**Camera quadcopter for smoky rooms**

**Who and why**
- Our crews survey fire-damaged buildings. They need eyes in a room before anyone enters.
- We build and repair our own equipment: ten aircraft a year.

**Flight**
- 9 minutes' hover on one pack, a fifth of its charge left, without added payload.
- Carry 0.2 kg of added payload on four M3 screws on a 45 mm square.
- At most 1.9 kg with that payload; full thrust at least 1.8 times that weight.

**Size**
- At most 510 x 510 x 250 mm, to pass a 750 mm doorway with 120 mm each side.

**Must accept**
- Our packs: 14.8 V, 4,500 mAh, 35C, 155 x 46 x 34 mm, 395 g. Changed without tools.
- Thermal camera: 21 mm square body, 22 mm round neck, 30 mm lens barrel.
- Visible-light board cameras with hole squares of 28 to 34 mm.
- Computer: 72 x 60 mm, holes on 65 x 53 mm.

**Pictures**
- Each camera has an unobstructed view ahead, 90° wide.
- Pictures stay sharp in hover.

**Knocks and safety**
- Blades stay off walls, door frames and furniture. A 30 N push on their protection must not bring it into a blade.
- No damage from a 100 mm drop onto a hard floor.
- A stop on the aircraft, at least 120 mm from the blades, that works even if the flight electronics fail. A second stop from afar.

**Environment**
- Indoors, 0 to 40 °C, cool smoke and dry soot, no rain.

**Repair**
- Propeller, motor or blade protection changed on site within 15 minutes, with hand tools and no soldering.

**Cost**
- At most €900 an aircraft for parts and bought work, tooling included. Cameras, computer, radios and packs are extra.

**Design reasoning**

**1. The pack fixes the hover power**

Four fifths of 4.5 Ah x 14.8 V is 53 Wh. Over 9 minutes that allows 355 W. I budget 1.5 kg without payload, or 3.7 N a rotor.

A 6-inch propeller (152 mm) moves air at about 9.2 m/s for that thrust, so the four need 4 x 3.7 x 9.2 = 136 W ideally. At 39% overall efficiency that is about 350 W. At equal efficiency a 5-inch propeller needs 350 x 6/5 = 420 W, which is too much. An 8-inch one with the same guard clearance makes the aircraft 508 mm wide and passes about 4 mm from the landing legs. I take 6 x 4.5 inch.

**2. The drive is sized at 1.9 kg**

- Full thrust must be 1.9 x 9.81 x 1.8 / 4 = 8.4 N a rotor. The propeller should give 8.7 N at 19,250 rpm, for 0.112 N m.
- A 1,960 rpm/V motor gives 4.9 mN m an ampere. At 24 A, less 1 A idle, that is 0.112 N m.
- Hover at 1.9 kg takes 4.66 N, so 0.112 x 4.66 / 8.7 = 0.060 N m, exactly the lasting rating. With no reserve there, the motor's temperature must be measured over a whole pack at 40 °C.
- The propeller sits directly on the motor, with no reducer. Two 3 x 8 x 4 mm bearings carry the shaft, and thrust pushes the motor against its arm.
- Each 30 A controller is limited to 24 A. The pack gives 4.5 x 35 = 157 A against about 97 A drawn.

**3. Blades below the arms, cameras above**

With motors on top, the blades would turn at cage height, 9.5 mm from its sides. I hang the motors under the arms. The blade plane is then 67.5 mm above the floor, and everything that people handle in use is well above it.

**4. A guard that leaves the air free**

A full ring or a net would protect more but adds mass, and 50 g costs nearly half a minute of hover. Each rotor instead gets two arc rails covering 140° on the outer side, 40 mm apart, joined by three posts. The posts clear the blade tips by 8.3 mm.

The upper rail has two spokes to a hub under the motor screws; the arm serves as the third. A 7 x 2 mm spoke taking 30 N sideways alone sees 30 x 81.5 / 16.3 = 150 MPa, against about 400 MPa for glass-epoxy.

**5. A cross of tubes, tied twice**

The arms are 10 x 10 x 1 mm aluminium 6063-T6 tube. Each is bolted between two 2 mm glass-epoxy plates at radii of 12 and 54 mm. A 184 mm square deck, 1.6 mm thick, ties them again at 112.5 mm.

- Thrust, with no help from the deck: 8.7 x 140.5 / 72 = 17 MPa at the outer root hole.
- A 30 N sideways push at the tip: 30 x 169.5 / 97 = 52 MPa at the deck bolt. The tube yields at about 170 MPa.

Moulded carbon would be lighter. But a €5,000 mould adds €500 to each of ten aircraft, more than half the cost limit.

**6. Two floating masses**

Cameras and flight sensors both need shielding from rotor vibration, at about 210 Hz in hover. If they shared one mount, the sensors would measure the swaying cage and not the frame. So they float separately.

- **Cage.** Battery, computer and cameras ride on four silicone dampers, 19 mm across and 10 mm high. The battery's mass helps to steady the pictures. Four posts through 7.5 mm holes in the deck limit travel to 1.25 mm sideways and 1.4 mm upward.
- **Tray.** Autopilot and receiver hang below on four ball dampers leaning 45°, which resist both vertical and sideways movement. Slack cable loops keep vibration out.

**7. Balance and view**

The battery lies across the cage, 30 mm behind centre. Its 395 x 30 = 11,850 g mm nearly balances cameras and computer, at about 12,400 g mm ahead. It slides out sideways between the columns once two straps are open. Laid lengthwise, it could leave only through the rear.

Both lenses sit on the centreline, 48 mm apart in height. The front guards start 96 mm to each side and leave at least 52° clear each side of the axis. A gimbal of 100 g would cost 0.8 minute, so the mounts are fixed. The printed bracket has slots for every hole square from 28 to 34 mm. A slit aluminium collar grips the thermal camera's neck.

**8. Landing gear that gives**

Two 8 mm nylon bows spread from the deck to skids 146 mm apart. Rigid legs would pass a drop straight into the deck. The skids are 3 mm aluminium rods with rounded caps.

**9. Power, leads and stop**

The pack feeds one power board under the lower centre plate. The main rail has no fuse, because a blown fuse would drop the aircraft. The main plug is the isolator. Controllers and motors have keyed plugs. Each motor plug lies flat under its arm, its lower face 17.5 mm above the blade plane.

A latching button in the roof grounds all four throttle lines through diodes, whatever the autopilot does. A radio channel gives the remote stop.

**Making ten a year**

- Centre plates, deck and guards: glass-epoxy, drilled and routed by a circuit-board shop. No tooling, flat outlines only.
- Arms and skid rods: sawn; the arms are drilled in a jig.
- Cage floor and roof: 1 mm aluminium 6061, laser-cut and anodised.
- Bows: routed nylon sheet, with threaded inserts in the edge.
- Shelf, bracket, tray and carrier: sintered nylon. Damper seats are open at both ends, so no powder stays inside.
- Camera collar milled; skid caps turned.
- Bought: motors, propellers, controllers, dampers, standoffs, connectors and screws.

**Assembly and service**

1. Fix the power board's standoffs to the lower centre plate. Bolt the arms between the centre plates; tie on the controllers; add the deck.
2. Fit the power board with its soldered leads, then the tray carrier; plug in the controllers.
3. Fit upper guards, motors, posts and lower guards.
4. Set the cage floor on its dampers and fit its travel limiters.
5. Screw on the landing gear, then hang the tray.
6. Fit shelf, cameras, computer, columns and roof.
7. Connect a pack and test directions and both stops without propellers. Unplug it, fit the propellers, then strap the pack in.

A motor comes off with two screws and a plug. An upper guard needs five screws, two of which also hold the motor.

**Check against the brief**

The model still has the open guards and doesn't yet have the cut in mass or power that the hover time needs.

- Size: met, 457 x 457 x 221 mm over guards and roof screws, against 510 x 510 x 250 mm.
- Mass: about 1.8 kg estimated with payload, and up to 1.8 + 0.1 = 1.9 kg with closed guards, which leaves nothing in hand; to be confirmed by weighing.
- Thrust: 4 x 8.7 = 34.8 N, 2.0 times the weight at 1.8 kg and 1.87 times at 1.9 kg; to be tested.
- Hover: missed by calculation. Parts and leads add up to about 1.6 kg, 0.1 kg over the budget, which leaves a little over 8 minutes; to be tested. Another 0.1 kg for closed guards makes it 53 / (350 x (1.7 / 1.5)^1.5) = 0.126 h, about 7.5 minutes. Before release, the aircraft must lose about 0.19 kg or draw 422 - 355 = 67 W less, until it hovers for 9 minutes with those guards on.
- Payload: the 45 mm hole square is met, over the rotors' centre. The roof sees about 4 MPa and yields at about 240 MPa.
- Packs, cameras and computer: met. The 46 mm pack passes between columns 120 mm apart; the collar fits the 22 mm neck and sets the 30 mm barrel 0.5 mm below the shelf; the computer's standoffs are at 65 x 53 mm. The pack changes without tools.
- View: met, at least 104° is clear ahead of both cameras, against 90°, which the closed guards must keep free too.
- Sharp pictures: to be tested.
- Blade protection: missed for narrow objects. Flat walls meet the guards, but 192 mm stays open between neighbouring guards, so a post or table corner can reach a blade. Fingers fit between the rails too, and a chair back can reach a blade from below. The mass saved doesn't excuse it: before release, each guard must be closed all round its rotor, between the rails and underneath, yet come off without undoing the deck, whose corner spacer would stand inside a one-piece upper ring. Its stiffness under the 30 N push and its fit beside deck, controller and landing legs have to be worked out, within the 1.9 - 1.8 = 0.1 kg that the mass limit leaves.
- 30 N push: to be tested. I estimate blade contact at about 70 N on the end of a lower rail, the weakest place.
- 100 mm drop: to be tested. I estimate 140 MPa in the deck, against about 400 MPa. The nylon bows bend on an arm of about 73 - 26 = 47 mm, and their stress has still to be worked out.
- Stops: distance met, about 150 mm above the blades, against 120 mm. Both stops to be tested.
- Smoke, soot and 0 to 40 °C: to be tested. The frame is open, and the motor bearings have only shields. The bare circuit boards must be coated against conductive soot, and the bearings need a replacement interval.
- Repair in 15 minutes: to be tested; no soldering is needed on site if spare motors are kept with their plugs on. Threadlocker on the motor and tip screws must cure within that time, or give way to screws with a locking patch.
- Cost: not costed; parts and bought work have to be priced against the €900. Board-shop plates, sawn tube, printed nylon and stock standoffs serve it.

design.py (build123d, millimetres) builds the pieces and their assembly, and ends with product, the parts list, where each made piece names the folder of its shop programs. Its other words: bodies: what moves as one, the first standing still; joins: how the copies of a body hold; joints: a tree, each at 0 in the pose drawn; cables: drawn only; order: each copy with the way it comes from, and how far; show: about six seconds of the product at work; yearly: how many are made in a year; spec: the ratings, loads, sizes and flows of such a product; drives: what moves each axis; tools: tool points with their payload; balances: it walks, flies, swims or balances. Part 1 of 3:

FILE: design.py
"""Research quadcopter with a visible-light and a thermal camera. The cameras look toward -y; the aircraft's left is +x."""
import math

from build123d import *


M3_CORE, M3_CLEAR, M2_5_CLEAR, M5_CLEAR = 2.5, 3.2, 2.7, 5.3
PRINT_CLEAR = 3.4  # an M3 screw through printed nylon
HEX_AF, STUD, LONG_STUD, STUD_HOLE = 5.5, 6, 10, 8  # M3 standoffs: across flats, studs, depth of the tapped end
INSERT_D, INSERT_L, INSERT_HOLE = 4, 4, 5.5  # M3 heat-set insert

# Arms, as radii from the middle of the cross. They are bolted straight through, at 0.3 N m, which their walls bear; lock nuts and threadlocker keep the screws
ARM, ARM_WALL, ARM_UNDER = 10, 1, 90
ARM_TOP = ARM_UNDER + ARM
ARM_ANGLES = (225, 135, 45, 315)  # front right, rear right, rear left, front left
ARM_START, ARM_END = 6, 287
ROOT_INNER, ROOT_OUTER = 12, 54
CORNER_R, MOTOR_R, GUARD_R = 112.5, 194.5, 87.5
TIP_R = MOTOR_R + GUARD_R
SHAFT_RELIEF = 5  # over the motor shaft's end

PLATE, PLATE_T, PLATE_CORNER = 86, 2, 5
PLATE_UNDER, PLATE_TOP = ARM_UNDER - PLATE_T, ARM_TOP + PLATE_T
PLATE_SLOT, PLATE_SLOT_AT = (20, 11), 23  # cable ways between the arms
DECK, DECK_T, DECK_CORNER, DECK_UNDER = 184, 1.6, 12, 105
DECK_TOP = DECK_UNDER + DECK_T
DECK_WINDOW, DECK_SIDE_WINDOW, DECK_SIDE_AT, WINDOW_CORNER = (68, 62), (26, 92), 67, 8
ROOT_SPACER, CORNER_SPACER, CORNER_STUD = DECK_UNDER - PLATE_TOP, DECK_UNDER - ARM_TOP, (6, 8)  # the spacers are tapped, and keep their bolts before the deck goes on

# Guards
GUARD_T, GUARD_W, GUARD_HALF, GUARD_EYE, GUARD_HUB, GUARD_BLEND = 2, 7, 70, 9, (31, 12), 2
POST_STACK = (15, 10, 15)
POST = sum(POST_STACK)
GUARD_LOW = ARM_TOP - POST

# Outrunner 2207, measured from its mounting face
BELL_D, BELL_WALL, BELL_FROM, BELL_TO, BELL_LID = 27.9, 1, 6, 18, 1.5
PROP_SEAT, PROP_SEAT_D, PROP_STUD, PROP_STUD_D = 19, 11, 13, 5
BASE_D, BASE_T, BASE_SKIRT, MOTOR_HOLES = 24, 4.5, 5.5, 16
TUBE_D, TUBE_TO, MOTOR_SHAFT = 10, 15, 3
BEARING_D, BEARING_W, BEARING_AT = 8, 4, (1.5, 11)  # 693ZZ
STATOR_D, STATOR_H, STATOR_AT, TEETH, TOOTH_W = 22, 7, 7.5, 12, 1.6
MAGNETS, MAGNET_ARC, AIR_GAP = 14, 20, 0.25
CLIP_D, CLIP_GROOVE, CLIP_T, CLIP_AT = 6, 2.3, 0.6, 0.8  # DIN 6799
VOLTS, MOTOR_AMPS = 14.8, 24  # four cells; the current limit set in each controller

# Propeller 6 x 4.5 inch
PROP_D, PROP_PITCH, HUB_D, HUB_H, PROP_NUT_H = 152, 114, 13, 7, 5
BLADE = ((5, 7, 2.8), (13, 11, 2.2), (24, 15, 1.7), (36, 17, 1.4), (50, 16, 1.2), (63, 12.5, 1), (72, 8, 0.8), (PROP_D / 2, 3, 0.6))  # radius, chord, thickness
BLADE_STEEPEST, PROP_POSE = 28, 18
SPIN = (1, -1, 1, -1)  # anticlockwise from above is +

# Landing gear
BOW_Y, BOW_T, TRACK, EYE_D = (-52, 64), 8, 146, 6
BOW_OUTER = ((75, 3), (61.5, 61), (27, 100))
BOW_INNER = ((71, 3), (56.5, 60.5), (26, 93))
BRACE_HALF, BRACE_UNDER, BRACE_T = 15, 88.5, 4
BOW_PAD, BOW_BLEND = 8, 2
BOW_PAD_X = BOW_OUTER[-1][0] - BOW_PAD / 2
ROD_D, CAP_D, CAP_L, CAP_NOSE, CAP_BORE, CAP_DEEP, CAP_SEAM = 3, 5, 18.5, 4, 3.1, 12, 1.5
ROD_L = BOW_Y[1] - BOW_Y[0] + BOW_T + 2 * (CAP_SEAM + CAP_DEEP)

# Cage
DAMPER_D, DAMPER_H, DAMPER_AT, DAMPER_STUD, DAMPER_TOP_STUD = 19, 10, (39, 82), 6, 20
DAMPER_DISC = (10, 1.5)  # the upper stud's head, bonded into the rubber
CAGE_W, CAGE_L, CAGE_T, CAGE_CORNER = 104, 280, 1, 4
FLOOR_UNDER = DECK_TOP + DAMPER_H
FLOOR_TOP = FLOOR_UNDER + CAGE_T
COLUMN_X, COLUMN_END, COLUMN_MID, COLUMN_STACK = 46, 122, 60, (35, 25, 20, 20)
ROOF_UNDER = FLOOR_TOP + sum(COLUMN_STACK)
LIMITER_D, LIMITER_L, LIMITER_HOLE = 5, 13, 7.5  # the cage floats 1.25 sideways and 1.4 upward
WASHER_D, WASHER_T, LIMITER_SCREW = 9, 0.8, 6  # ISO 10673 large washer, captive on its screw; it passes beside the arm
FLOOR_WINDOWS = (((52, 36), -21), ((52, 36), -86), ((52, 50), 100))  # size and y
DRIVER_HOLE = 10  # reaches the landing gear's screws, the rear root nuts and the camera's pinch screw
PAYLOAD_HOLES = 45  # M3 on a square in the roof, over the rotors' centre
STICK_SLOT = (20, 12)  # the telemetry stick is drawn out through the roof
BUTTON_Y, BUTTON_D, BUTTON_HOLE, BUTTON_HEAD, BUTTON_NUT = COLUMN_END, 12, 12.2, (14, 1.5), (14, 3)  # M12 x 0.75 panel button in the roof, 150 above the blades
BUTTON_THREAD, BUTTON_DEEP, BUTTON_TAB, BUTTON_TABS, BUTTON_CAP, BUTTON_TRAVEL = 12, 18, 5, 5, (9, 2.8), 1.5
BUTTON_PANEL = 2

# Shelf and cameras
SHELF_W, SHELF_FRONT, SHELF_REAR, SHELF_T, SHELF_NOSE = 84, -128, -51, 3, -133
SHELF_UNDER = FLOOR_TOP + POST
SHELF_TOP = SHELF_UNDER + SHELF_T
SHELF_POST = (36, -122)
SHELF_WINDOW = (44, 36)
COMPUTER, COMPUTER_Y, COMPUTER_HOLES, COMPUTER_LIFT, PCB_T = (72, 60), -83, (65, 53), 10, 1.6
COMPUTER_UNDER = SHELF_TOP + COMPUTER_LIFT
USB_AT, USB_SOCKET = (18, -4), (14.5, 7, 13)
CAMERA_PLUG, CAMERA_PLUGS = (7, 5, 15), ((13, -24), (24, -19))
HEADER, HEADER_Y = (50, 5, 8), 26
STICK, STICK_PLUG, USB_GRIP = (16, 8, 24), (12, 4.5, 12), 0.04
CLAMP_W, CLAMP_H, CLAMP_T, CLAMP_FRONT, CLAMP_SLIT, CLAMP_SCREWS = 42, 31, 8, -130, 0.6, 32
CLAMP_Y = CLAMP_FRONT + CLAMP_T / 2
CLAMP_TAP, CLAMP_DRILL, PINCH_BORE, PINCH_SUNK = 8, 10, 6, 3
THERMAL_Z, LENS_PITCH = SHELF_UNDER - CLAMP_H / 2, 48
NECK_D, CORE, CORE_L, MOUNT_D, MOUNT_L = 22, 21, 20, 18, 6
CORE_KEY, CORE_KEY_AT, CORE_PLAY = (3, 14), (7, -112), 0.3
BARREL_D, BARREL_L, GERMANIUM_D = 30, 20, 16
CAMERA, CAMERA_HOLES, CAMERA_LIFT, LENS_D, LENS_L, GLASS_D = 38, 32, 3, 23, 28, 10
CAMERA_Z = THERMAL_Z + LENS_PITCH
BRACKET_W, BRACKET_T, BRACKET_FOOT, BRACKET_BOSS = 40, 3, 14, 5.5
CAMERA_PATTERNS = (28, 34)

# Battery and what else the cage holds
BATTERY, BATTERY_Y, BATTERY_END, BATTERY_BOOT = (155, 46, 34), 30, 14, 15
BATTERY_RIM, BATTERY_DISH = 4, 1.2  # the wrap's seam round each side
FACET_X, FACET_ANGLE = 59, 18  # the taped slope on which the alarm lies
BATTERY_PAD, STRAP_X, STRAP_W, STRAP_T, STRAP_SLOT = (96, 32, 2), 26, 16, 1.2, (18, 2.5)
BATTERY_UNDER = FLOOR_TOP + BATTERY_PAD[2]
ALARM, ALARM_TAPE, ALARM_ALONG = (23, 40, 10), 2, 11
TRANSMITTER, TRANSMITTER_Y, TRANSMITTER_PAD, SINK = (60, 34, 15), 87, (54, 28, 2), (50, 24, 7)
PLUG_W, PLUG_H, PLUG_L, SOCKET_L, BOOT_L = 15, 8, 10, 12, 11
CONTACT_PITCH, CONTACT_L, T_BLADE, CAGE_PINS = 6.5, 7, (4, 1.6), (2, 2.5)
MAIN_PLUG_AT, MAIN_PLUG_TILT, CAGE_PLUG_AT, CAGE_PLUG_TILT = (115, 5, 119.5), 155, (43, -98, 128), 22
MAIN_PLUG_SWING, MAIN_PLUG_ROLL = 63, 40  # it hangs ahead of the pack, so that the thick leads curve round to it in a wide loop

# Power board, carrier and tray
BOARD, BOARD_HOLES, BOARD_CORNER, BOARD_DROP = (56, 80), (44, 68), 4, 6
BOARD_UNDER = PLATE_UNDER - BOARD_DROP - PCB_T
# The pack's, the cage's and the regulator's leads are soldered to the board on the bench, and go in with it; all others plug in
BOARD_BATTERY = ((22, 4.5), (22, -4.5))  # solder pads, plus then minus
BOARD_CAGE, BOARD_REGULATOR = ((2.5, -23), (-2.5, -23)), ((12, 36), (7, 36))
BOARD_SIGNALS, BOARD_STOP, GH_H = (8, -36), (-24, 0), 4.4  # JST GH sockets for the autopilot and the arming button
BOARD_DRILLS = (4.4, 1.9, 1.6)  # for the pack's leads, the controller sockets' pins and the light leads
XT_Y, XT_SECTION, XT_SOCKET, XT_PLUG = 20, (14, 5.2), 10, 13  # XT30 (2+2) pairs at the board's edges, one for each controller
XT_POLES, XT_PIN_BACK, XT_PIN = (-4.5, 0.5, 4.6), 8, (1.7, 2.6)  # plus, minus and signal along the edge
MR_R, MR_SECTION, MR_SOCKET, MR_PLUG, MR_PITCH = 127, (12, 5), 7, 10, 3.5  # MR30 pair between each controller and its motor
MR_DROP = MR_SECTION[1] / 2  # it lies flat against the arm, and holds the leads up out of the propeller
NOSE_L, NOSE_WALL = 6, 0.7  # of both kinds of pair
SERVICE, SERVICE_AT, SERVICE_TILT, SERVICE_POLES = (8, 3.5, 8), (34, -45, 79.5), 55, 6
CARRIER, CARRIER_T, CARRIER_UNDER, CARRIER_WINDOW, CARRIER_POST = (53, 80), 4, 66, (34, 60), 9
BALL_AT, BALL_TILT, BALL_D, BALL_L = (19.5, 41, 60.5), 45, 10, 8
BALL_NECK, BALL_LIP, BALL_FLANGE, BALL_TAIL = 5.5, 1.5, (8, 2), (2.5, 1.5)  # the pull tails are cut this short once the flanges are through
CUP_D, CUP_H, CUP_WEB = 12.5, 4, 4
CUP_BACK, CUP_LEAD_IN = 8.6, 0.4
TRAY, TRAY_T, TRAY_UNDER, TRAY_PAD = (46, 88), 3, 52.5, (40, 84, 1)
TRAY_WINDOW = (10, 26)
PILOT, PILOT_Y, RECEIVER, RECEIVER_Y = (44, 68, 12), 10, (43, 24, 10), -38
PILOT_PLUG, PILOT_PLUGS = (12, 4.5, 4), (24, 13)  # JST GH plugs, and their pitch
PILOT_TOP = TRAY_UNDER - TRAY_PAD[2]
RECEIVER_TAPE, SEAM = (22, 6, 0.3), 0.4  # the tape over the receiver's front corner; the joint of a case's halves
REGULATOR, REGULATOR_AT, REGULATOR_TILT = (22, 6, 13), (48, 50, 43), -28
INLINE, INLINE_AT = (22, 9, 4.5), (0, -45, 33)
ESC, ESC_R, ESC_SLEEVE = (30, 13, 5.5), 94, 0.3
TIE_W, TIE_T, TIE_HEAD, TIE_R, BRACE_TIE_X = 2.5, 1, (4.5, 5, 3.6), (68, 104), (-9, 4)
STRAND_D, STRAND_LAY = 1.2, 18  # the red core that shows between the turns of a bundle's wrap
BUNDLE_D, PACK_LEAD_D, LEAD_D, LIGHT_LEAD_D = 5, 4, 2.2, 1.6
LEG_TIE_AT, LEG_LEAN, LEG_T = (59, 61), 28, 4.8  # holds the regulator's leads on the rear left leg
DECK_TIE_X, DECK_TIE_SPAN = 47, 11  # takes the pull of the main plug off the board's pads

UP, DOWN = (Align.CENTER, Align.CENTER, Align.MIN), (Align.CENTER, Align.CENTER, Align.MAX)


def polar(radius, angle):
    return radius * math.cos(math.radians(angle)), radius * math.sin(math.radians(angle))


def pair(x, y):
    return [(-x, y), (x, y)]


def four(x, y):
    return pair(x, -y) + pair(x, y)


def on_arms(radius):
    return [polar(radius, angle) for angle in ARM_ANGLES]


ARM_HOLES = (ROOT_INNER, ROOT_OUTER, CORNER_R, MOTOR_R - MOTOR_HOLES / 2, MOTOR_R + MOTOR_HOLES / 2, TIP_R)
GUARD_POSTS = [polar(GUARD_R, angle) for angle in (-GUARD_HALF, 0, GUARD_HALF)]
BOW_SCREWS = [spot for y in BOW_Y for spot in pair(BOW_PAD_X, y)]
BOARD_POSTS = four(BOARD_HOLES[0] / 2, BOARD_HOLES[1] / 2)
FRONT_COLUMNS, MID_COLUMNS, REAR_COLUMNS = pair(COLUMN_X, -COLUMN_END), four(COLUMN_X, COLUMN_MID), pair(COLUMN_X, COLUMN_END)
COLUMNS = FRONT_COLUMNS + MID_COLUMNS + REAR_COLUMNS
COMPUTER_POSTS = [(x, COMPUTER_Y + y) for x, y in four(COMPUTER_HOLES[0] / 2, COMPUTER_HOLES[1] / 2)]
SHELF_POSTS = pair(*SHELF_POST) + COMPUTER_POSTS[2:]
CLAMP_BOLTS = pair(CLAMP_SCREWS / 2, CLAMP_Y)
PINCH_AT = CLAMP_BOLTS[1]
CAMERA_BOLTS = four(CAMERA_HOLES / 2, CAMERA_HOLES / 2)
STRAP_SPAN = BATTERY[1] + STRAP_T
# Each ball damper's frames: the upright one has x outward; in the seat, z runs along its axis, up and outward
BALL_UPRIGHTS = [Pos(x, y, BALL_AT[2]) * Rot(0, 0, math.degrees(math.atan2(y, x))) for x, y in four(*BALL_AT[:2])]
BALL_LEAN = Rot(0, BALL_TILT, 0)
BALL_SEATS = [upright * BALL_LEAN for upright in BALL_UPRIGHTS]
# Each controller socket's frame: x runs outward from the board's edge
XT_SEATS = [Pos(x, y, BOARD_UNDER - XT_SECTION[1] / 2) * Rot(0, 0, 0 if x > 0 else 180) for x, y in four(BOARD[0] / 2, XT_Y)]
XT_PINS = [tuple((seat * Pos(-XT_PIN_BACK, pole)).position)[:2] for seat in XT_SEATS for pole in XT_POLES[:2]]


# ---------------------------------------------------------------- frame

def make_arm():
    with BuildPart() as arm:
        with BuildSketch(Plane.YZ.offset(ARM_START)):
            Rectangle(ARM, ARM)
            Rectangle(ARM - 2 * ARM_WALL, ARM - 2 * ARM_WALL, mode=Mode.SUBTRACT)
        extrude(amount=ARM_END - ARM_START)
        with Locations(*[(r, 0) for r in ARM_HOLES]):
            Hole(M3_CLEAR / 2)
        with Locations((MOTOR_R, 0)):
            Cylinder(SHAFT_RELIEF / 2, ARM, align=DOWN, mode=Mode.SUBTRACT)
    return arm.part


def make_centre_plate():
    with BuildPart() as plate:
        with BuildSketch():
            RectangleRounded(PLATE, PLATE, PLATE_CORNER)
            with PolarLocations(PLATE_SLOT_AT, 4):
                SlotOverall(*PLATE_SLOT, rotation=90, mode=Mode.SUBTRACT)
        extrude(amount=PLATE_T)
        with Locations(*on_arms(ROOT_INNER), *on_arms(ROOT_OUTER), *BOARD_POSTS):
            Hole(M3_CLEAR / 2)
    return plate.part


def make_deck():
    with BuildPart() as deck:
        with BuildSketch():
            RectangleRounded(DECK, DECK, DECK_CORNER)
            RectangleRounded(*DECK_WINDOW, WINDOW_CORNER, mode=Mode.SUBTRACT)
            with Locations(*pair(DECK_SIDE_AT, 0)):
                RectangleRounded(*DECK_SIDE_WINDOW, WINDOW_CORNER, mode=Mode.SUBTRACT)
        extrude(amount=DECK_T)
        with Locations(*on_arms(ROOT_OUTER), *on_arms(CORNER_R), *BOW_SCREWS, *[(DECK_TIE_X, side * DECK_TIE_SPAN / 2) for side in (-1, 1)]):
            Hole(M3_CLEAR / 2)
        with Locations(*four(*DAMPER_AT)):
            Hole(M5_CLEAR / 2)
        with Locations(*MID_COLUMNS):
            Hole(LIMITER_HOLE / 2)
    return deck.part


def guard_outline(spokes):
    """An arc about the motor with an eye at each end; the upper one has two spokes to a hub over the motor."""
    with BuildSketch() as outline:
        with BuildLine(mode=Mode.PRIVATE) as rail:
            CenterArc((0, 0), GUARD_R, -GUARD_HALF, 2 * GUARD_HALF)
        SlotArc(rail.edge(), GUARD_W)
        with Locations(*GUARD_POSTS[::2]):
            Circle(GUARD_EYE / 2)
        if spokes:
            SlotOverall(*GUARD_HUB)
            for end in GUARD_POSTS[::2]:
                SlotCenterPoint((end[0] / 2, end[1] / 2), end, GUARD_W)
        fillet(corners(outline.sketch_local), GUARD_BLEND)
    return outline.sketch


def corners(sketch):
    """The vertices at which an outline turns sharply."""
    def heading(edge, vertex):
        return edge.tangent_at(0 if (edge @ 0 - Vector(vertex)).length < 1e-4 else 1)

    meeting = [(v, [e for e in sketch.edges() if v.distance_to(e) < 1e-4]) for v in sketch.vertices()]
    return [v for v, edges in meeting if len(edges) == 2 and heading(edges[0], v).cross(heading(edges[1], v)).length > 0.02]


def make_upper_guard():
    with BuildPart() as guard:
        extrude(guard_outline(spokes=True), amount=GUARD_T)
        with Locations(*GUARD_POSTS, *pair(MOTOR_HOLES / 2, 0)):
            Hole(M3_CLEAR / 2)
    return guard.part


def make_lower_guard():
    with BuildPart() as guard:
        extrude(guard_outline(spokes=False), amount=GUARD_T)
        with Locations(*GUARD_POSTS):
            Hole(M3_CLEAR / 2)
    return guard.part


# ---------------------------------------------------------------- landing gear

def make_landing_bow():
    """It lies flat, with the aircraft's height along y."""
    peak, crotch = BOW_OUTER[-1], BOW_INNER[-1]
    brace_top, eyes = BRACE_UNDER + BRACE_T, pair(TRACK / 2, EYE_D / 2)
    with BuildPart() as bow:
        with BuildSketch() as side:
            with BuildLine():
                ThreePointArc(*BOW_OUTER)
                Polyline(peak, (peak[0], DECK_UNDER), (peak[0] - BOW_PAD, DECK_UNDER), (peak[0] - BOW_PAD, peak[1] - 2), (BRACE_HALF - 2, brace_top), (0, brace_top),
                         (0, BRACE_UNDER), (BRACE_HALF + 2, BRACE_UNDER), crotch)
                ThreePointArc(*BOW_INNER)
                Line(BOW_INNER[0], BOW_OUTER[0])
            make_face()
            with Locations(eyes[1]):
                Circle(EYE_D / 2)
            fillet([v for v in corners(side.sketch_local) if v.X > 1 and v.Y < DECK_UNDER - 1], BOW_BLEND)
            mirror(about=Plane.YZ)
        extrude(amount=BOW_T)
        with Locations(*eyes):
            Hole(M3_CLEAR / 2)
        with Locations(*[Pos(x, y, BOW_T / 2) * Rot(-90, 0, 0) for x, y in pair(BOW_PAD_X, DECK_UNDER)]):
            Hole(INSERT_D / 2, INSERT_HOLE)
    return bow.part


def make_skid_rod():
    with BuildPart() as rod:
        Cylinder(ROD_D / 2, ROD_L)
    return rod.part


CAP_TIP = 0.5  # radius of the flat on the nose
CAP_OGIVE = (CAP_NOSE ** 2 + (CAP_D / 2 - CAP_TIP) ** 2) / (CAP_D - 2 * CAP_TIP)


def make_skid_cap():
    r, bore = CAP_D / 2, CAP_BORE / 2
    with BuildPart() as cap:
        with BuildSketch(Plane.XZ):
            with BuildLine():
                Polyline((CAP_TIP, CAP_L), (0, CAP_L), (0, CAP_DEEP + bore / math.tan(math.radians(59))), (bore, CAP_DEEP), (bore, 0), (r, 0), (r, CAP_L - CAP_NOSE))
                RadiusArc((r, CAP_L - CAP_NOSE), (CAP_TIP, CAP_L), -CAP_OGIVE)
            make_face()
        revolve(axis=Axis.Z)
    return cap.part


# ---------------------------------------------------------------- cage

def make_cage_floor():
    with BuildPart() as floor:
        with BuildSketch():
            RectangleRounded(CAGE_W, CAGE_L, CAGE_CORNER)
            for size, y in FLOOR_WINDOWS:
                with Locations((0, y)):
                    RectangleRounded(*size, WINDOW_CORNER, mode=Mode.SUBTRACT)
            with Locations(*[(x, BATTERY_Y + y) for x, y in four(STRAP_X, STRAP_SPAN / 2)]):
                RectangleRounded(*STRAP_SLOT, 0.8, mode=Mode.SUBTRACT)
        extrude(amount=CAGE_T)
        with Locations(*COLUMNS, *SHELF_POSTS):
            Hole(M3_CLEAR / 2)
        with Locations(*four(*DAMPER_AT)):
            Hole(M5_CLEAR / 2)
        with Locations(*BOW_SCREWS, *on_arms(ROOT_INNER)[1:3], PINCH_AT):
            Hole(DRIVER_HOLE / 2)
    return floor.part


def make_cage_roof():
    with BuildPart() as roof:
        with BuildSketch():
            RectangleRounded(CAGE_W, CAGE_L, CAGE_CORNER)
            with Locations((USB_AT[0], COMPUTER_Y + USB_AT[1])):
                RectangleRounded(*STICK_SLOT, 2, mode=Mode.SUBTRACT)
        extrude(amount=CAGE_T)
        with Locations(*COLUMNS, *four(PAYLOAD_HOLES / 2, PAYLOAD_HOLES / 2)):
            Hole(M3_CLEAR / 2)
        with Locations((0, BUTTON_Y)):
            Hole(BUTTON_HOLE / 2)
    return roof.part


def make_camera_shelf():
    with BuildPart() as shelf:
        with BuildSketch():
            with Locations((0, (SHELF_FRONT + SHELF_REAR) / 2)):
                RectangleRounded(SHELF_W, SHELF_REAR - SHELF_FRONT, 3)
            with Locations((0, SHELF_FRONT)):
                RectangleRounded(CLAMP_W, 2 * (SHELF_FRONT - SHELF_NOSE), 1)
            with Locations((0, COMPUTER_Y)):
                RectangleRounded(*SHELF_WINDOW, WINDOW_CORNER, mode=Mode.SUBTRACT)
        extrude(amount=SHELF_T)
        with Locations(*pair(*CORE_KEY_AT)):
            Box(*CORE_KEY, (CLAMP_H - CORE) / 2 - CORE_PLAY, align=DOWN)
        chamfer(shelf.edges().filter_by(Axis.X).group_by(Axis.Z)[0], 1)
        with Locations(*pair(*SHELF_POST), *COMPUTER_POSTS, *CLAMP_BOLTS):
            Hole(PRINT_CLEAR / 2)
    return shelf.part


def make_camera_bracket():
    """Its origin is the middle of the foot's front edge."""
    rise = CAMERA_Z - SHELF_TOP
    slots, run = sum(CAMERA_PATTERNS) / 2 / math.sqrt(2), (CAMERA_PATTERNS[1] - CAMERA_PATTERNS[0]) / math.sqrt(2)
    with BuildPart() as bracket:
        with BuildSketch(Plane.YZ):
            Rectangle(BRACKET_FOOT, BRACKET_T, align=Align.MIN)
            Rectangle(BRACKET_T, rise + BRACKET_W / 2, align=Align.MIN)
        extrude(amount=BRACKET_W / 2, both=True)
        fillet(bracket.edges().filter_by(Axis.Y).group_by(Axis.Z)[-1], 3)
        with BuildSketch(Plane.YZ):  # rib
            Polygon((BRACKET_T, BRACKET_T), (BRACKET_FOOT, BRACKET_T), (BRACKET_T, rise - CAMERA / 4), align=None)
        extrude(amount=BRACKET_T / 2, both=True)
        face = Plane.XZ.shift_origin((0, 0, rise))
        with BuildSketch(face):
            with PolarLocations(slots, 4, 45):
                SlotCenterToCenter(run, BRACKET_BOSS)
        extrude(amount=CAMERA_LIFT)
        with BuildSketch(face):
            with PolarLocations(slots, 4, 45):
                SlotCenterToCenter(run, M2_5_CLEAR + 0.2)
            with Locations((0, 2)):
                RectangleRounded(22, 18, 4)  # for the camera's plug
        extrude(amount=BRACKET_T + CAMERA_LIFT, both=True, mode=Mode.SUBTRACT)
        with Locations(*[(x, y - SHELF_NOSE, BRACKET_T) for x, y in CLAMP_BOLTS]):
            Hole(PRINT_CLEAR / 2, BRACKET_T)
    return bracket.part


def make_camera_clamp():
    """A slit collar round the thermal camera's neck: the lens axis is z, and +y lies against the shelf."""
    pinch = CLAMP_SCREWS / 2
    with BuildPart() as clamp:
        with BuildSketch():
            Rectangle(CLAMP_W, CLAMP_H)
            Circle(NECK_D / 2, mode=Mode.SUBTRACT)
            Rectangle(CLAMP_W, CLAMP_SLIT, align=(Align.MIN, Align.CENTER), mode=Mode.SUBTRACT)
        extrude(amount=CLAMP_T)
        with Locations(Pos(-pinch, CLAMP_H / 2, CLAMP_T / 2) * Rot(-90, 0, 0)):
            Hole(3 / 2, CLAMP_TAP)
            Hole(M3_CORE / 2, CLAMP_DRILL)
        with Locations(Pos(pinch, CLAMP_H / 2, CLAMP_T / 2) * Rot(-90, 0, 0)):
            Hole(3 / 2, CLAMP_H / 2)
        with Locations(Pos(pinch, -CLAMP_H / 2, CLAMP_T / 2) * Rot(90, 0, 0)):
            CounterBoreHole(M3_CLEAR / 2, PINCH_BORE / 2, PINCH_SUNK, CLAMP_H / 2)
    return clamp.part


def make_pad(length, width, thickness):
    with BuildPart() as pad:
        with BuildSketch():
            RectangleRounded(length, width, 3)
        extrude(amount=thickness)
    return pad.part


def make_battery_pad():
    return make_pad(*BATTERY_PAD)


def make_transmitter_pad():
    return make_pad(*TRANSMITTER_PAD)


def make_tray_pad():
    return make_pad(*TRAY_PAD)


# ---------------------------------------------------------------- power board, carrier and tray

def make_power_board():
    with BuildPart() as board:
        with BuildSketch():
            RectangleRounded(*BOARD, BOARD_CORNER)
        extrude(amount=PCB_T)
        with Locations(*BOARD_POSTS):
            Hole(M3_CLEAR / 2)
        for d, pads in zip(BOARD_DRILLS, (BOARD_BATTERY, XT_PINS, BOARD_CAGE + BOARD_REGULATOR)):
            with Locations(*[(x, -y) for x, y in pads]):  # the board hangs upside down
                Hole(d / 2)
    return board.part


def cup():
    """The knuckle that takes one end of a ball damper, in the damper's seat."""
    with BuildPart() as knuckle:
        with Locations((0, 0, BALL_L / 2)):
            Cylinder(CUP_D / 2, CUP_H, align=UP)
        fillet(knuckle.edges().sort_by(Axis.Z)[-1], 1)
    return knuckle.part


def cup_web():
    """What carries a knuckle with its full width into the carrier, in the damper's upright frame."""
    seat, under = BALL_L / 2 * math.sin(math.radians(BALL_TILT)), CARRIER_UNDER - BALL_AT[2]
    with BuildPart() as web:
        with Locations((seat, 0, under)):
            Cylinder(CUP_D / 2 - 0.5, under - seat, align=DOWN)
        split(bisect_by=Plane(BALL_LEAN).offset(BALL_L / 2 + BALL_LIP / 2))
        with BuildSketch(Plane.XY.offset(under)):
            SlotCenterPoint(((seat - CUP_WEB) / 2, 0), (seat, 0), CUP_D + 0.5)
        extrude(amount=CARRIER_T)
    return web.part


def cup_room():
    """The ball's room, the neck's hole with its lead-in, and the open bore behind, through which the tail is pulled and the flange is seen."""
    seat, neck, back, ball = BALL_L / 2, BALL_NECK / 2, CUP_BACK / 2, BALL_D / 2 + 0.5
    with BuildPart() as room:
        with BuildSketch(Plane.XZ):
            Polygon((0, -seat), (ball, -seat), (ball, seat), (neck + CUP_LEAD_IN, seat), (neck, seat + CUP_LEAD_IN), (neck, seat + BALL_LIP), (back, seat + BALL_LIP),
                    (back, seat + 2 * CUP_D), (0, seat + 2 * CUP_D), align=None)
        revolve(axis=Axis.Z)
    return room.part


def make_tray_carrier():
    knuckle, web, room = cup(), cup_web(), cup_room()
    with BuildPart() as carrier:
        with BuildSketch(Plane.XY.offset(CARRIER_UNDER)):
            RectangleRounded(*CARRIER, CARRIER_POST / 2)
            RectangleRounded(*CARRIER_WINDOW, WINDOW_CORNER, mode=Mode.SUBTRACT)
        extrude(amount=CARRIER_T)
        with Locations(*BALL_UPRIGHTS):
            add(web)
        with Locations(*[(x, y, BOARD_UNDER) for x, y in BOARD_POSTS]):
            Cylinder(CARRIER_POST / 2 - 0.25, BOARD_UNDER - CARRIER_UNDER, align=DOWN)
        with Locations(*BALL_SEATS):
            add(knuckle)
            add(room, mode=Mode.SUBTRACT)
        with Locations(*[Pos(x, y, CARRIER_UNDER) * Rot(180, 0, 0) for x, y in BOARD_POSTS]):
            CounterBoreHole(PRINT_CLEAR / 2, 3.1, CARRIER_T)
    return carrier.part


def make_tray():
    knuckle, room = cup(), cup_room()
    with BuildPart() as tray:
        with BuildSketch(Plane.XY.offset(TRAY_UNDER)):
            RectangleRounded(*TRAY, 4)
            RectangleRounded(*TRAY_WINDOW, 4, mode=Mode.SUBTRACT)
        extrude(amount=TRAY_T)
        with Locations(*[seat * Rot(180, 0, 0) for seat in BALL_SEATS]):
            add(knuckle)
            add(room, mode=Mode.SUBTRACT)
        split(bisect_by=Plane.XY.offset(TRAY_UNDER))
    return tray.part


# ---------------------------------------------------------------- bought: motor and propeller

def make_motor_base():
    with BuildPart() as base:
        with BuildSketch(Plane.XZ):
            rim = BELL_D / 2 - 0.2
            Polygon((0, 0), (BASE_D / 2, 0), (rim, BASE_SKIRT), (rim - 1, BASE_SKIRT), (rim - 1.3, BASE_T), (TUBE_D / 2, BASE_T), (TUBE_D / 2, TUBE_TO), (0, TUBE_TO), align=None)
        revolve(axis=Axis.Z)
        with BuildSketch():  # air windows between the four lugs
            with PolarLocations(BASE_D / 2 - 1, 4, 45):
                RectangleRounded(9, 6.5, 2)
        extrude(amount=BASE_T, mode=Mode.SUBTRACT)
        with PolarLocations(MOTOR_HOLES / 2, 4):
            Cylinder(3 / 2, BASE_T, align=UP, mode=Mode.SUBTRACT)
        Hole(BEARING_D / 2 - 0.7)
        Cylinder(BEARING_D / 2, BEARING_AT[0] + BEARING_W, align=UP, mode=Mode.SUBTRACT)
        with Locations((0, 0, TUBE_TO)):
            Hole(BEARING_D / 2, BEARING_W)
    return base.part


YOKE_D, SHOE_D, SLOT_MOUTH = TUBE_D + 2.4, STATOR_D - 1.8, 1.2


def make_motor_stator():
    with BuildPart() as stator:
        with BuildSketch(Plane.XY.offset(STATOR_AT)):
            Circle(STATOR_D / 2)
            Circle(SHOE_D / 2, mode=Mode.SUBTRACT)
            with PolarLocations(STATOR_D / 2, TEETH, 180 / TEETH):
                Rectangle(3, SLOT_MOUTH, mode=Mode.SUBTRACT)
            with PolarLocations((TUBE_D + STATOR_D) / 4, TEETH):
                Rectangle((STATOR_D - TUBE_D) / 2 - 1, TOOTH_W)
            Circle(YOKE_D / 2)
            Circle(TUBE_D / 2, mode=Mode.SUBTRACT)
        extrude(amount=STATOR_H)
    return stator.part


def make_motor_winding():
    inner, outer, overhang = YOKE_D / 2 + 0.1, SHOE_D / 2 - 0.4, 1.4
    with BuildPart() as winding:
        with BuildSketch(Plane.XY.offset(STATOR_AT - overhang)):
            with PolarLocations((inner + outer) / 2, TEETH):
                Trapezoid(4.6, outer - inner, 77, rotation=90)
        extrude(amount=STATOR_H + 2 * overhang)
        with BuildSketch(Plane.XY.offset(STATOR_AT)):
            with PolarLocations((inner + outer) / 2, TEETH):
                Rectangle(outer - inner + 1, TOOTH_W)
        extrude(amount=STATOR_H, mode=Mode.SUBTRACT)
        with BuildSketch(Plane.XY.offset(BASE_SKIRT)):  # the links from coil to coil
            Circle(outer - 1)
            Circle(inner + 1, mode=Mode.SUBTRACT)
        extrude(amount=1)
    return winding.part


def make_motor_bearing():
    with BuildPart() as bearing:
        Cylinder(BEARING_D / 2, BEARING_W, align=UP)
        Hole(MOTOR_SHAFT / 2)
        for z, way in ((0, 1), (BEARING_W, -1)):  # the shields lie below the rings
            with BuildSketch(Plane.XY.offset(z)):
                Circle(BEARING_D / 2 - 0.7)
                Circle(MOTOR_SHAFT / 2 + 0.7, mode=Mode.SUBTRACT)
            extrude(amount=0.3 * way, mode=Mode.SUBTRACT)
    return bearing.part


def make_motor_bell():
    r, shaft, stud, lid, top = BELL_D / 2, MOTOR_SHAFT / 2 - 0.02, PROP_STUD_D / 2, BELL_TO - BELL_LID, PROP_SEAT + PROP_STUD
    with BuildPart() as bell:
        with BuildSketch(Plane.XZ):
            Polygon((0, 0.3), (shaft, 0.3), (shaft, CLIP_AT), (CLIP_GROOVE / 2, CLIP_AT), (CLIP_GROOVE / 2, CLIP_AT + CLIP_T), (shaft, CLIP_AT + CLIP_T),
                    (shaft, TUBE_TO + 0.1), (2.2, TUBE_TO + 0.1), (4, lid), (r - BELL_WALL, lid), (r - BELL_WALL, BELL_FROM), (r, BELL_FROM), (r, BELL_TO - 0.6), (r - 0.6, BELL_TO),
                    (PROP_SEAT_D / 2, BELL_TO), (PROP_SEAT_D / 2, PROP_SEAT), (stud, PROP_SEAT), (stud, top - 0.5), (stud - 0.5, top), (0, top), align=None)
        revolve(axis=Axis.Z)
        with BuildSketch(Plane.XY.offset(lid)):  # air windows between six spokes
            with PolarLocations(9, 6):
                RectangleRounded(5, 5.5, 1.5)
        extrude(amount=BELL_LID, mode=Mode.SUBTRACT)
    return bell.part


def make_motor_magnet():
    with BuildPart() as magnet:
        with BuildSketch(Plane.XZ):
            with Locations((STATOR_D / 2 + AIR_GAP, STATOR_AT)):
                Rectangle((BELL_D - STATOR_D) / 2 - BELL_WALL - AIR_GAP, STATOR_H, align=Align.MIN)
        revolve(axis=Axis.Z, revolution_arc=MAGNET_ARC)
    return magnet.part


def make_motor_circlip():
    with BuildPart() as clip:
        with BuildSketch():
            Circle(CLIP_D / 2)
            Circle(CLIP_GROOVE / 2, mode=Mode.SUBTRACT)
            Rectangle(CLIP_D, 1.9, align=(Align.MIN, Align.CENTER), mode=Mode.SUBTRACT)
        extrude(amount=CLIP_T)
    return clip.part


def blade_section(radius, chord, thickness, spin):
    """A cambered section at its pitch angle; the leading edge is the higher one."""
    angle = min(math.degrees(math.atan(PROP_PITCH / (2 * math.pi * radius))), BLADE_STEEPEST)
    along, up = polar(1, angle), polar(1, angle + 90)

    def spot(u, v):
        return radius, spin * (u * chord * along[0] + v * thickness * up[0]), u * chord * along[1] + v * thickness * up[1]

    back = Edge.make_spline([spot(*p) for p in ((0.5, -0.2), (0.42, 0.25), (0.18, 0.62), (-0.15, 0.45), (-0.5, -0.2))])
    belly = Edge.make_spline([spot(*p) for p in ((-0.5, -0.2), (-0.15, -0.3), (0.18, -0.36), (0.42, -0.4), (0.5, -0.2))])
    return Wire([back, belly])


def make_propeller(spin):
    blade = Solid.make_loft([blade_section(*row, spin) for row in BLADE])
    with BuildPart() as propeller:
        Cylinder(HUB_D / 2, HUB_H)
        with PolarLocations(0, 2):
            add(blade)
        Hole(PROP_STUD_D / 2 + 0.05)
    return propeller.part


def make_propeller_nut():
    with BuildPart() as nut:
        with BuildSketch():
            RegularPolygon(4, 6, major_radius=False)
        extrude(amount=PROP_NUT_H - 1)
        Cylinder(PROP_SEAT_D / 2, 1, align=UP)
        Cylinder(3.7, PROP_NUT_H, align=UP)
        Hole(PROP_STUD_D / 2)
    return nut.part


# ---------------------------------------------------------------- bought: dampers, cameras, electrics

def make_cage_damper():
    with BuildPart() as damper:
        Cylinder(DAMPER_D / 2, DAMPER_H, align=UP)
        fillet(damper.edges().filter_by(GeomType.CIRCLE), DAMPER_H * 0.42)
        Cylinder(5 / 2, DAMPER_STUD, align=DOWN)
        with Locations((0, 0, DAMPER_H)):
            Hole(DAMPER_DISC[0] / 2, DAMPER_DISC[1])
    return damper.part


def make_damper_stud():
    with BuildPart() as stud:
        Cylinder(5 / 2, DAMPER_TOP_STUD, align=UP)
        chamfer(stud.edges().sort_by(Axis.Z)[-1], 0.5)
        Cylinder(DAMPER_DISC[0] / 2, DAMPER_DISC[1], align=DOWN)
    return stud.part


def make_ball_damper():
    half, neck, flange, tail = BALL_L / 2, BALL_NECK / 2, BALL_FLANGE[0] / 2, BALL_TAIL[0] / 2
    lip = half + BALL_LIP
    tip = lip + BALL_FLANGE[1]
    with BuildPart() as damper:
        with BuildSketch(Plane.XZ):
            with BuildLine():
                Polyline((0, 0), (0, tip + BALL_TAIL[1]), (tail, tip + BALL_TAIL[1]), (tail, tip), (flange, lip + 0.4), (flange, lip), (neck, lip), (neck, half), (flange, half))
                TangentArc((BALL_D / 2, 0), (flange, half), tangent=(0, 1))
                Line((BALL_D / 2, 0), (0, 0))
            make_face()
            mirror(about=Plane.XZ)
        revolve(axis=Axis.Z)
    return damper.part


def make_thermal_camera():
    """It looks along +z from the clamp's front face; its neck has the M18 x 0.5 lens mount."""
    neck = CLAMP_T + 0.5
    with BuildPart() as camera:
        Cylinder(NECK_D / 2, neck, align=DOWN)
        with BuildSketch(Plane.XY.offset(-neck)):
            RectangleRounded(CORE, CORE, 2)
        extrude(amount=-CORE_L)
        Hole(MOUNT_D / 2, neck)
        with Locations((0, 0, -neck - CORE_L)):
            Box(9, 4, 3, align=DOWN)  # USB socket
    return camera.part


def make_thermal_barrel():
    r, glass, mount = BARREL_D / 2, GERMANIUM_D / 2, MOUNT_D / 2
    with BuildPart() as barrel:
        with BuildSketch(Plane.XZ):
            Polygon((mount - 2, -MOUNT_L), (mount, -MOUNT_L), (mount, 0), (r - 1, 0), (r - 1, 7), (r - 2, 7), (r - 2, 9), (r, 10), (r, BARREL_L - 0.6), (r - 0.6, BARREL_L),
                    (r - 3.5, BARREL_L), (r - 3.5, BARREL_L - 1), (r - 5, BARREL_L - 1), (glass, BARREL_L - 2.5), (glass, BARREL_L - 5), (mount - 2, BARREL_L - 5), align=None)
        revolve(axis=Axis.Z)
    return barrel.part


def make_lens(diameter, rim, crown):
    with BuildPart() as lens:
        with BuildSketch(Plane.XZ):
            with BuildLine():
                Polyline((0, rim + crown), (0, 0), (diameter / 2, 0), (diameter / 2, rim))
                TangentArc((0, rim + crown), (diameter / 2, rim), tangent=(1, 0))
            make_face()
        revolve(axis=Axis.Z)
    return lens.part


def make_board_camera():
    """It looks along +z from the back of its board; the lens has the M12 x 0.5 mount."""
    r, glass, front = LENS_D / 2, GLASS_D / 2, PCB_T + LENS_L
    with BuildPart() as camera:
        with BuildSketch():
            RectangleRounded(CAMERA, CAMERA, 2)
        extrude(amount=PCB_T)
        with Locations(*CAMERA_BOLTS):
            Hole(M2_5_CLEAR / 2)
        with BuildSketch(Plane.XY.offset(PCB_T)):
            RectangleRounded(23, 23, 1.5)
        extrude(amount=7)
        with BuildSketch(Plane.XZ):
            Polygon((0, PCB_T), (7.5, PCB_T), (7.5, 14), (6, 14), (6, 19), (r, 22), (r, front - 0.6), (r - 0.6, front), (r - 3, front), (r - 3, front - 0.8),
                    (glass + 1.5, front - 0.8), (glass, front - 2), (glass, front - 4), (0, front - 4), align=None)
        revolve(axis=Axis.Z)
        with Locations((0, -16, PCB_T), (2, 16.5, PCB_T)):
            Box(9, 4, 3, align=UP)  # sockets
        with Locations((0, 0, PCB_T)):
            with GridLocations(31, 4, 2, 5):
                Box(3, 1.6, 1, align=UP)  # chip parts
            with GridLocations(3, 26, 8, 2):
                Box(2, 1, 0.8, align=UP)
        with Locations((-9, -16.5, PCB_T), (8.5, -16.5, PCB_T), (-9, 16.5, PCB_T)):
            Box(4, 2.2, 1.6, align=UP)  # capacitors
        with Locations((4, CAMERA / 2, PCB_T)):
            Box(16, 4, PCB_T, align=DOWN)  # the tab on its top edge
        with Locations(Pos(7, -3.5, PCB_T + 10) * Rot(0, 90, 0)):
            Cylinder(1.6, 5)  # the screw that locks the focus
        with Locations((0, 2, 0)):
            Box(10, 5, 5, align=DOWN)  # USB socket
    return camera.part


def make_computer():
    with BuildPart() as computer:
        with BuildSketch():
            RectangleRounded(*COMPUTER, 3)
        extrude(amount=PCB_T)
        with Locations(*four(COMPUTER_HOLES[0] / 2, COMPUTER_HOLES[1] / 2)):
            Hole(M3_CLEAR / 2)
        with Locations((-10, 2, PCB_T)):  # heat sink
            Box(26, 26, 3, align=UP)
            with GridLocations(4, 1, 7, 1):
                Box(1.2, 26, 11, align=UP)
        with Locations((*USB_AT, PCB_T)):
            Box(*USB_SOCKET, align=UP)
        with Locations((*USB_AT, PCB_T + USB_SOCKET[2])):
            Box(STICK_PLUG[0], STICK_PLUG[1] - USB_GRIP, STICK_PLUG[2], align=DOWN, mode=Mode.SUBTRACT)  # USB type A, with the grip of its springs
        with Locations((0, HEADER_Y, PCB_T)):
            Box(*HEADER, align=UP)  # supply, video and serial header
        with GridLocations(16, 22, 3, 2):
            Box(10, 8, 1.4, align=DOWN)  # memory and interface chips
        with Locations((0, 4 - COMPUTER[1] / 2)):
            with GridLocations(4, 4, 13, 2):
                Box(2, 1.2, 1.4, align=DOWN)  # chip parts along the front edge
    return computer.part


def make_camera_socket():
    """A keyed header with its plug in it."""
    with BuildPart() as socket:
        Box(*CAMERA_PLUG, align=UP)
        with Locations((0, -CAMERA_PLUG[1] / 2, CAMERA_PLUG[2] / 2)):
            Box(2, 1.2, CAMERA_PLUG[2] / 2, align=UP)
    return socket.part


def make_telemetry_stick():
    with BuildPart() as stick:
        Box(*STICK, align=UP)
        fillet(stick.edges(), 1.5)
        Box(*STICK_PLUG, align=DOWN)  # USB type A
    return stick.part


def make_video_transmitter():
    with BuildPart() as transmitter:
        Box(*TRANSMITTER, align=DOWN)
        fillet(transmitter.edges().filter_by(Axis.Z), 2)
        with Locations(Pos(-18, TRANSMITTER[1] / 2, -TRANSMITTER[2] / 2) * Rot(-90, 0, 0)):
            Cylinder(4, 28, align=UP)  # stub aerial
    return transmitter.part


def make_transmitter_sink():
    with BuildPart() as sink:
        Box(*SINK[:2], 2, align=DOWN)
        with GridLocations(1, SINK[1] / 6, 1, 6):
            Box(SINK[0], 1.2, SINK[2], align=DOWN)
    return sink.part


FACET = Pos(FACET_X, 0, BATTERY[2]) * Rot(0, FACET_ANGLE, 0)


def make_battery():
    length, width, height = BATTERY
    with BuildPart() as battery:
        with BuildSketch(Plane.XZ):
            RectangleRounded(length, height, BATTERY_END, align=(Align.CENTER, Align.MIN))
        extrude(amount=width / 2, both=True)
        fillet(battery.edges().filter_by(Axis.Y, reverse=True), 3)
        for side in (-1, 1):
            with BuildSketch(Plane.XZ.offset(side * width / 2)):
                with Locations((0, height / 2)):
                    RectangleRounded(length - 2 * BATTERY_RIM, height - 2 * BATTERY_RIM, BATTERY_END - BATTERY_RIM)
            extrude(amount=BATTERY_DISH, both=True, mode=Mode.SUBTRACT)
        with BuildSketch(Plane.YZ.offset(length / 2 - 8)):  # taped boot over the leads
            with Locations((0, height / 2 - 1)):
                Ellipse(width / 2 - 5, height / 2 - 4)
        with BuildSketch(Plane.YZ.offset(length / 2 + BATTERY_BOOT)):
            with Locations((0, height / 2 + 0.5)):
                Ellipse(5, 5.5)
        loft()
        with Locations(FACET):
            Box(length, 2 * width, height, align=UP, mode=Mode.SUBTRACT)
    return battery.part


def make_battery_strap():
    tall = BATTERY_UNDER + BATTERY[2] - FLOOR_UNDER
    with BuildPart() as strap:
        with BuildSketch(Plane.YZ) as loop:
            with Locations((0, tall / 2)):
                Rectangle(BATTERY[1], tall)
            fillet(loop.vertices().group_by(Axis.Y)[-1], 3)
            inside = loop.face()
            offset(amount=STRAP_T)
            add(inside, mode=Mode.SUBTRACT)
        extrude(amount=STRAP_W / 2, both=True)
    return strap.part


def make_cell_alarm():
    with BuildPart() as alarm:
        Box(ALARM[0] - 6, ALARM[1] - 6, ALARM_TAPE, align=UP)
        with Locations((0, 0, ALARM_TAPE)):
            Box(*ALARM, align=UP)
        with Locations((0, -ALARM[1] / 2, ALARM_TAPE + ALARM[2] / 2)):
            Box(ALARM[0] - 2, 2, ALARM[2] - 2, mode=Mode.SUBTRACT)  # the display's window
        with Locations(*[(x, ALARM[1] / 4, ALARM_TAPE + ALARM[2]) for x, _ in pair(ALARM[0] / 4, 0)]):
            Hole(1.5, 2)  # buzzers
        with Locations((ALARM[0] / 2, 0, ALARM_TAPE + ALARM[2] / 2)):
            Box(3, ALARM[1] - 12, ALARM[2] - 4, mode=Mode.SUBTRACT)  # the recess in its side
    return alarm.part


def make_alarm_display():
    with BuildPart() as display:
        with Locations((0, 0.6 - ALARM[1] / 2, ALARM_TAPE + ALARM[2] / 2)):
            Box(ALARM[0] - 2, 0.8, ALARM[2] - 2)
            with Locations((ALARM[0] / 2 - 4.5, -0.4)):
                Box(1, 0.8, ALARM[2], mode=Mode.SUBTRACT)  # the joint beside the digits
    return display.part


def t_blades():
    """Two blades at right angles, which mate one way round only."""
    with BuildSketch(Plane.YZ) as blades:
        with Locations((0, CONTACT_PITCH / 2), Pos(0, -CONTACT_PITCH / 2) * Rot(0, 0, 90)):
            Rectangle(*T_BLADE)
    return blades.sketch


def round_pins():
    """Two unequal pins, which mate one way round only and fit no battery."""
    with BuildSketch(Plane.YZ) as pins:
        for side, d in zip((1, -1), CAGE_PINS):
            with Locations((0, side * CONTACT_PITCH / 2)):
                Circle(d / 2)
    return pins.sketch


def make_black_half(contacts, male):
    """The mating face is x = 0; this half lies toward -x. Whichever half is live has the sockets."""
    with BuildPart() as half:
        with BuildSketch(Plane.YZ):
            RectangleRounded(PLUG_H, PLUG_W - 2, 2)
        extrude(amount=-PLUG_L)
        if male:
            extrude(contacts, amount=CONTACT_L, dir=(1, 0, 0))
        else:
            extrude(contacts, amount=CONTACT_L + 0.5, dir=(-1, 0, 0), mode=Mode.SUBTRACT)
    return half.part

def make_red_half(contacts, male):
    with BuildPart() as half:
        with BuildSketch(Plane.YZ):
            RectangleRounded(PLUG_H, PLUG_W, 1)
        extrude(amount=SOCKET_L)
        with BuildSketch(Plane.YZ.offset(SOCKET_L - 2.5)):
            RectangleRounded(PLUG_H + 1.2, PLUG_W + 1.2, 1.5)
        extrude(amount=2.5)
        with BuildSketch(Plane.YZ.offset(1)):  # a grip rib on each broad face
            Rectangle(PLUG_H + 1.2, PLUG_W / 3)
        extrude(amount=SOCKET_L - 4)
        if male:
            extrude(contacts, amount=CONTACT_L, dir=(-1, 0, 0))
        else:
            extrude(contacts, amount=CONTACT_L + 0.5, dir=(1, 0, 0), mode=Mode.SUBTRACT)
    return half.part


def make_boot():
    with BuildPart() as boot:
        with BuildSketch(Plane.YZ.offset(SOCKET_L)):
            RectangleRounded(PLUG_H + 1, PLUG_W - 2, 4.2)
        extrude(amount=BOOT_L)
        fillet(boot.faces().sort_by(Axis.X)[-1].edges(), 4)
    return boot.part


def keyed_nose(width, height):
    """Square at one side and round at the other, so that the pair mates one way only."""
    with BuildSketch(Plane.YZ) as nose:
        Rectangle(width - 2 * NOSE_WALL, height - 2 * NOSE_WALL)
        fillet(nose.vertices().group_by(Axis.X)[0], height / 2 - NOSE_WALL - 0.2)
    return nose.sketch


def make_live_half(length, width, height, pins=()):
    """The mating face is x = 0; the nose, with the sockets in it, points to +x. Contacts left undrawn"""
    with BuildPart() as half:
        Box(length, width, height, align=(Align.MAX, Align.CENTER, Align.CENTER))
        fillet(half.edges().filter_by(Axis.X), 0.6)
        extrude(keyed_nose(width, height), amount=NOSE_L, dir=(1, 0, 0))
        for y in pins:
            with Locations((-XT_PIN_BACK, y, height / 2)):
                Cylinder(XT_PIN[0] / 2, XT_PIN[1], align=UP)
    return half.part


def make_free_half(length, width, height):
    with BuildPart() as half:
        Box(length, width, height, align=(Align.MIN, Align.CENTER, Align.CENTER))
        fillet(half.edges().filter_by(Axis.X), 0.6)
        extrude(keyed_nose(width, height), amount=NOSE_L + 0.5, dir=(1, 0, 0), mode=Mode.SUBTRACT)
        with Locations((length - 2, 0)):
            with GridLocations(1.4, width, 2, 2):
                Box(0.7, 1, height, mode=Mode.SUBTRACT)  # finger grips
    return half.part


def make_service_plug():
    with BuildPart() as plug:
        Box(*SERVICE)
        with Locations(*[(1, -SERVICE[1] / 2, 1.25 * (k - (SERVICE_POLES - 1) / 2)) for k in range(SERVICE_POLES)]):
            Box(SERVICE[0] - 1, 1.2, 0.6, mode=Mode.SUBTRACT)  # a slot over each contact
    return plug.part


def case_seam(length, width, corner, z):
    """The groove in which the halves of a case meet."""
    with BuildSketch(Plane.XY.offset(z)) as seam:
        Rectangle(length + 2, width + 2)
        RectangleRounded(length - 2 * SEAM, width - 2 * SEAM, corner - SEAM, mode=Mode.SUBTRACT)
    return seam.sketch


def make_autopilot():
    with BuildPart() as pilot:
        Box(*PILOT, align=DOWN)
        fillet(pilot.edges().filter_by(Axis.Z), 3)
        chamfer(pilot.faces().sort_by(Axis.Z)[0].edges(), 1)
        with Locations((0, 0, -PILOT[2])):
            with GridLocations(*PILOT_PLUGS, 2, 5):
                Box(*PILOT_PLUG, align=DOWN)
        with Locations((PILOT[0] / 2, 6, -PILOT[2] / 2)):
            Box(8, 7.5, 2.6, mode=Mode.SUBTRACT)  # micro USB
        with Locations(Pos(PILOT[0] / 2, 6, -3) * Rot(0, 90, 0)):
            Hole(0.8, 3)  # reset
        extrude(case_seam(*PILOT[:2], 3, 3 - PILOT[2]), amount=SEAM, mode=Mode.SUBTRACT)
    return pilot.part


def make_receiver():
    with BuildPart() as receiver:
        Box(*RECEIVER, align=DOWN)
        fillet(receiver.edges(), 1)
        extrude(case_seam(*RECEIVER[:2], 1, -2), amount=SEAM, mode=Mode.SUBTRACT)
        with Locations((RECEIVER[0] / 2 + RECEIVER_TAPE[2], -RECEIVER[1] / 2 - RECEIVER_TAPE[2], -RECEIVER[2] / 2 - 0.5)):
            Box(RECEIVER_TAPE[0], RECEIVER[1] / 4, RECEIVER_TAPE[1], align=(Align.MAX, Align.MIN, Align.CENTER))
        with Locations((-11, -8, -RECEIVER[2])):
            Box(8, 4, 3, align=DOWN)  # plug
    return receiver.part


def make_arming_button():
    """Its head lies on the roof at z = 0."""
    with BuildPart() as button:
        Cylinder(BUTTON_HEAD[0] / 2, BUTTON_HEAD[1], align=UP)
        chamfer(button.edges().sort_by(Axis.Z)[-1], 0.8)
        Cylinder(BUTTON_D / 2, BUTTON_THREAD, align=DOWN)
        Cylinder(BUTTON_D / 2 - 1, BUTTON_DEEP, align=DOWN)
        with Locations(*[(0, side * BUTTON_TABS / 2, -BUTTON_DEEP) for side in (-1, 1)]):
            Box(2.2, 0.5, BUTTON_TAB, align=DOWN)
        with Locations((0, 0, BUTTON_HEAD[1])):
            Hole(BUTTON_CAP[0] / 2 + 0.1, BUTTON_CAP[1] - 0.2 + BUTTON_TRAVEL)
    return button.part


def make_arming_cap():
    with BuildPart() as cap:
        with Locations((0, 0, BUTTON_HEAD[1] + 0.3)):
            Cylinder(BUTTON_CAP[0] / 2, BUTTON_CAP[1], align=DOWN)
        fillet(cap.edges().sort_by(Axis.Z)[-1], 0.25)
    return cap.part


def make_arming_nut():
    with BuildPart() as nut:
        with BuildSketch(Plane.XY.offset(-BUTTON_PANEL)):
            RegularPolygon(BUTTON_NUT[0] / 2, 6, major_radius=False)
            Circle(BUTTON_D / 2 + 0.04, mode=Mode.SUBTRACT)
        extrude(amount=-BUTTON_NUT[1])
    return nut.part


def make_sleeved(length, width, height):
    """A small board in heat-shrink sleeve."""
    with BuildPart() as sleeved:
        Box(length, width, height)
        fillet(sleeved.edges(), min(width, height) / 3)
    return sleeved.part


def make_controller_sleeve():
    with BuildPart() as sleeve:
        with BuildSketch(Plane.YZ):
            RectangleRounded(*ESC[1:], 1.5)
            RectangleRounded(ESC[1] - 2 * ESC_SLEEVE, ESC[2] - 2 * ESC_SLEEVE, 1.5 - ESC_SLEEVE, mode=Mode.SUBTRACT)
        extrude(amount=ESC[0] / 2, both=True)
    return sleeve.part


def make_controller_board():
    tall = ESC[2] - 2 * ESC_SLEEVE
    with BuildPart() as board:
        Box(ESC[0], ESC[1] - 2 * ESC_SLEEVE, PCB_T)
        with Locations((3, 0)):
            with GridLocations(6.5, 5.2, 3, 2):
                Box(5.5, 4.4, tall / 2, align=DOWN)  # six transistors
        with Locations((4, 0), (-4, 0)):
            Box(5, 5, tall / 2, align=UP)  # processor and gate driver
        with Locations((-11, 0)):
            Box(3.2, 8, tall - 1)  # capacitors
    return board.part


def make_tie(outline, head_at, tail=0):
    """A cable tie drawn tight round an outline in the yz plane, with the top of its head at head_at."""
    with BuildPart() as tie:
        with BuildSketch(Plane.YZ) as loop:
            Polygon(*outline, align=None)
            inside = loop.face()
            offset(amount=TIE_T)
            add(inside, mode=Mode.SUBTRACT)
        extrude(amount=TIE_W / 2, both=True)
        with Locations((0, *head_at)):
            Box(*TIE_HEAD, align=DOWN)
            if tail:
                Box(TIE_W, TIE_T, tail, align=DOWN)
    return tie.part


def make_lead_tie():
    half, low = ARM / 2, -LEAD_D - 0.4
    return make_tie(((half, ARM), (-half, ARM), (-half, 0), (1 - half, low), (half - 1, low), (half, 0)), (0, low))


def make_controller_tie():
    half, wide = ARM / 2, ESC[1] / 2
    return make_tie(((half, ARM), (-half, ARM), (-wide, -1), (-wide, -ESC[2]), (wide, -ESC[2]), (wide, -1)), (0, -ESC[2]), tail=8)


def make_brace_tie():
    half, low = BOW_T / 2, -BUNDLE_D - 4
    return make_tie(((half, BRACE_T), (-half, BRACE_T), (-half, low), (half, low)), (0, BRACE_T + TIE_HEAD[2]))


def make_leg_tie():
    back, front, half = BOW_T / 2, -BOW_T / 2 - LIGHT_LEAD_D, LEG_T / 2
    return make_tie(((back, half), (front, half), (front, -half), (back, -half)), (0, -half))


def make_deck_tie():
    half, top = (DECK_TIE_SPAN - TIE_T) / 2, DECK_T + PACK_LEAD_D
    return make_tie(((half, top), (-half, top), (-half, 0), (half, 0)), (0, 0))


# ---------------------------------------------------------------- bought: fasteners

PAN_HEADS = {2.5: (5, 2.1), 3: (5.6, 2.4)}  # ISO 7045
NUTS = {2.5: (5, 2), 3: (5.5, 2.4), 5: (8, 4.7)}  # ISO 4032


def make_pan_screw(d, length):
    across, high = PAN_HEADS[d]
    with BuildPart() as screw:
        Cylinder(across / 2, high, align=UP)
        fillet(screw.edges().sort_by(Axis.Z)[-1], high / 2)
        Cylinder(d / 2, length, align=DOWN)
        chamfer(screw.edges().sort_by(Axis.Z)[0], 0.12 * d)
        with BuildSketch(Plane.XY.offset(high)):
            Rectangle(0.9 * d, 0.22 * d)
            Rectangle(0.22 * d, 0.9 * d)
        extrude(amount=-0.55 * high, mode=Mode.SUBTRACT)
    return screw.part


def make_limiter_screw():
    """The washer's free face bears on the work."""
    with BuildPart() as screw:
        Cylinder(WASHER_D / 2, WASHER_T, align=UP)
        with Locations((0, 0, WASHER_T)):
            add(make_pan_screw(3, LIMITER_SCREW))
    return screw.part


def make_hexagon_bolt(d, length):
    with BuildPart() as bolt:  # ISO 4017
        add(hexagon(NUTS[d][0], 0.68 * d))
        Cylinder(d / 2, length, align=DOWN)
        chamfer(bolt.edges().sort_by(Axis.Z)[0], 0.12 * d)
    return bolt.part


def make_cap_screw(length):
    with BuildPart() as screw:  # ISO 4762 M3
        Cylinder(5.5 / 2, 3, align=UP)
        chamfer(screw.edges().sort_by(Axis.Z)[-1], 0.3)
        Cylinder(3 / 2, length, align=DOWN)
        chamfer(screw.edges().sort_by(Axis.Z)[0], 0.36)
        with BuildSketch(Plane.XY.offset(3)):
            RegularPolygon(2.5 / 2, 6, major_radius=False)
        extrude(amount=-1.65, mode=Mode.SUBTRACT)
    return screw.part
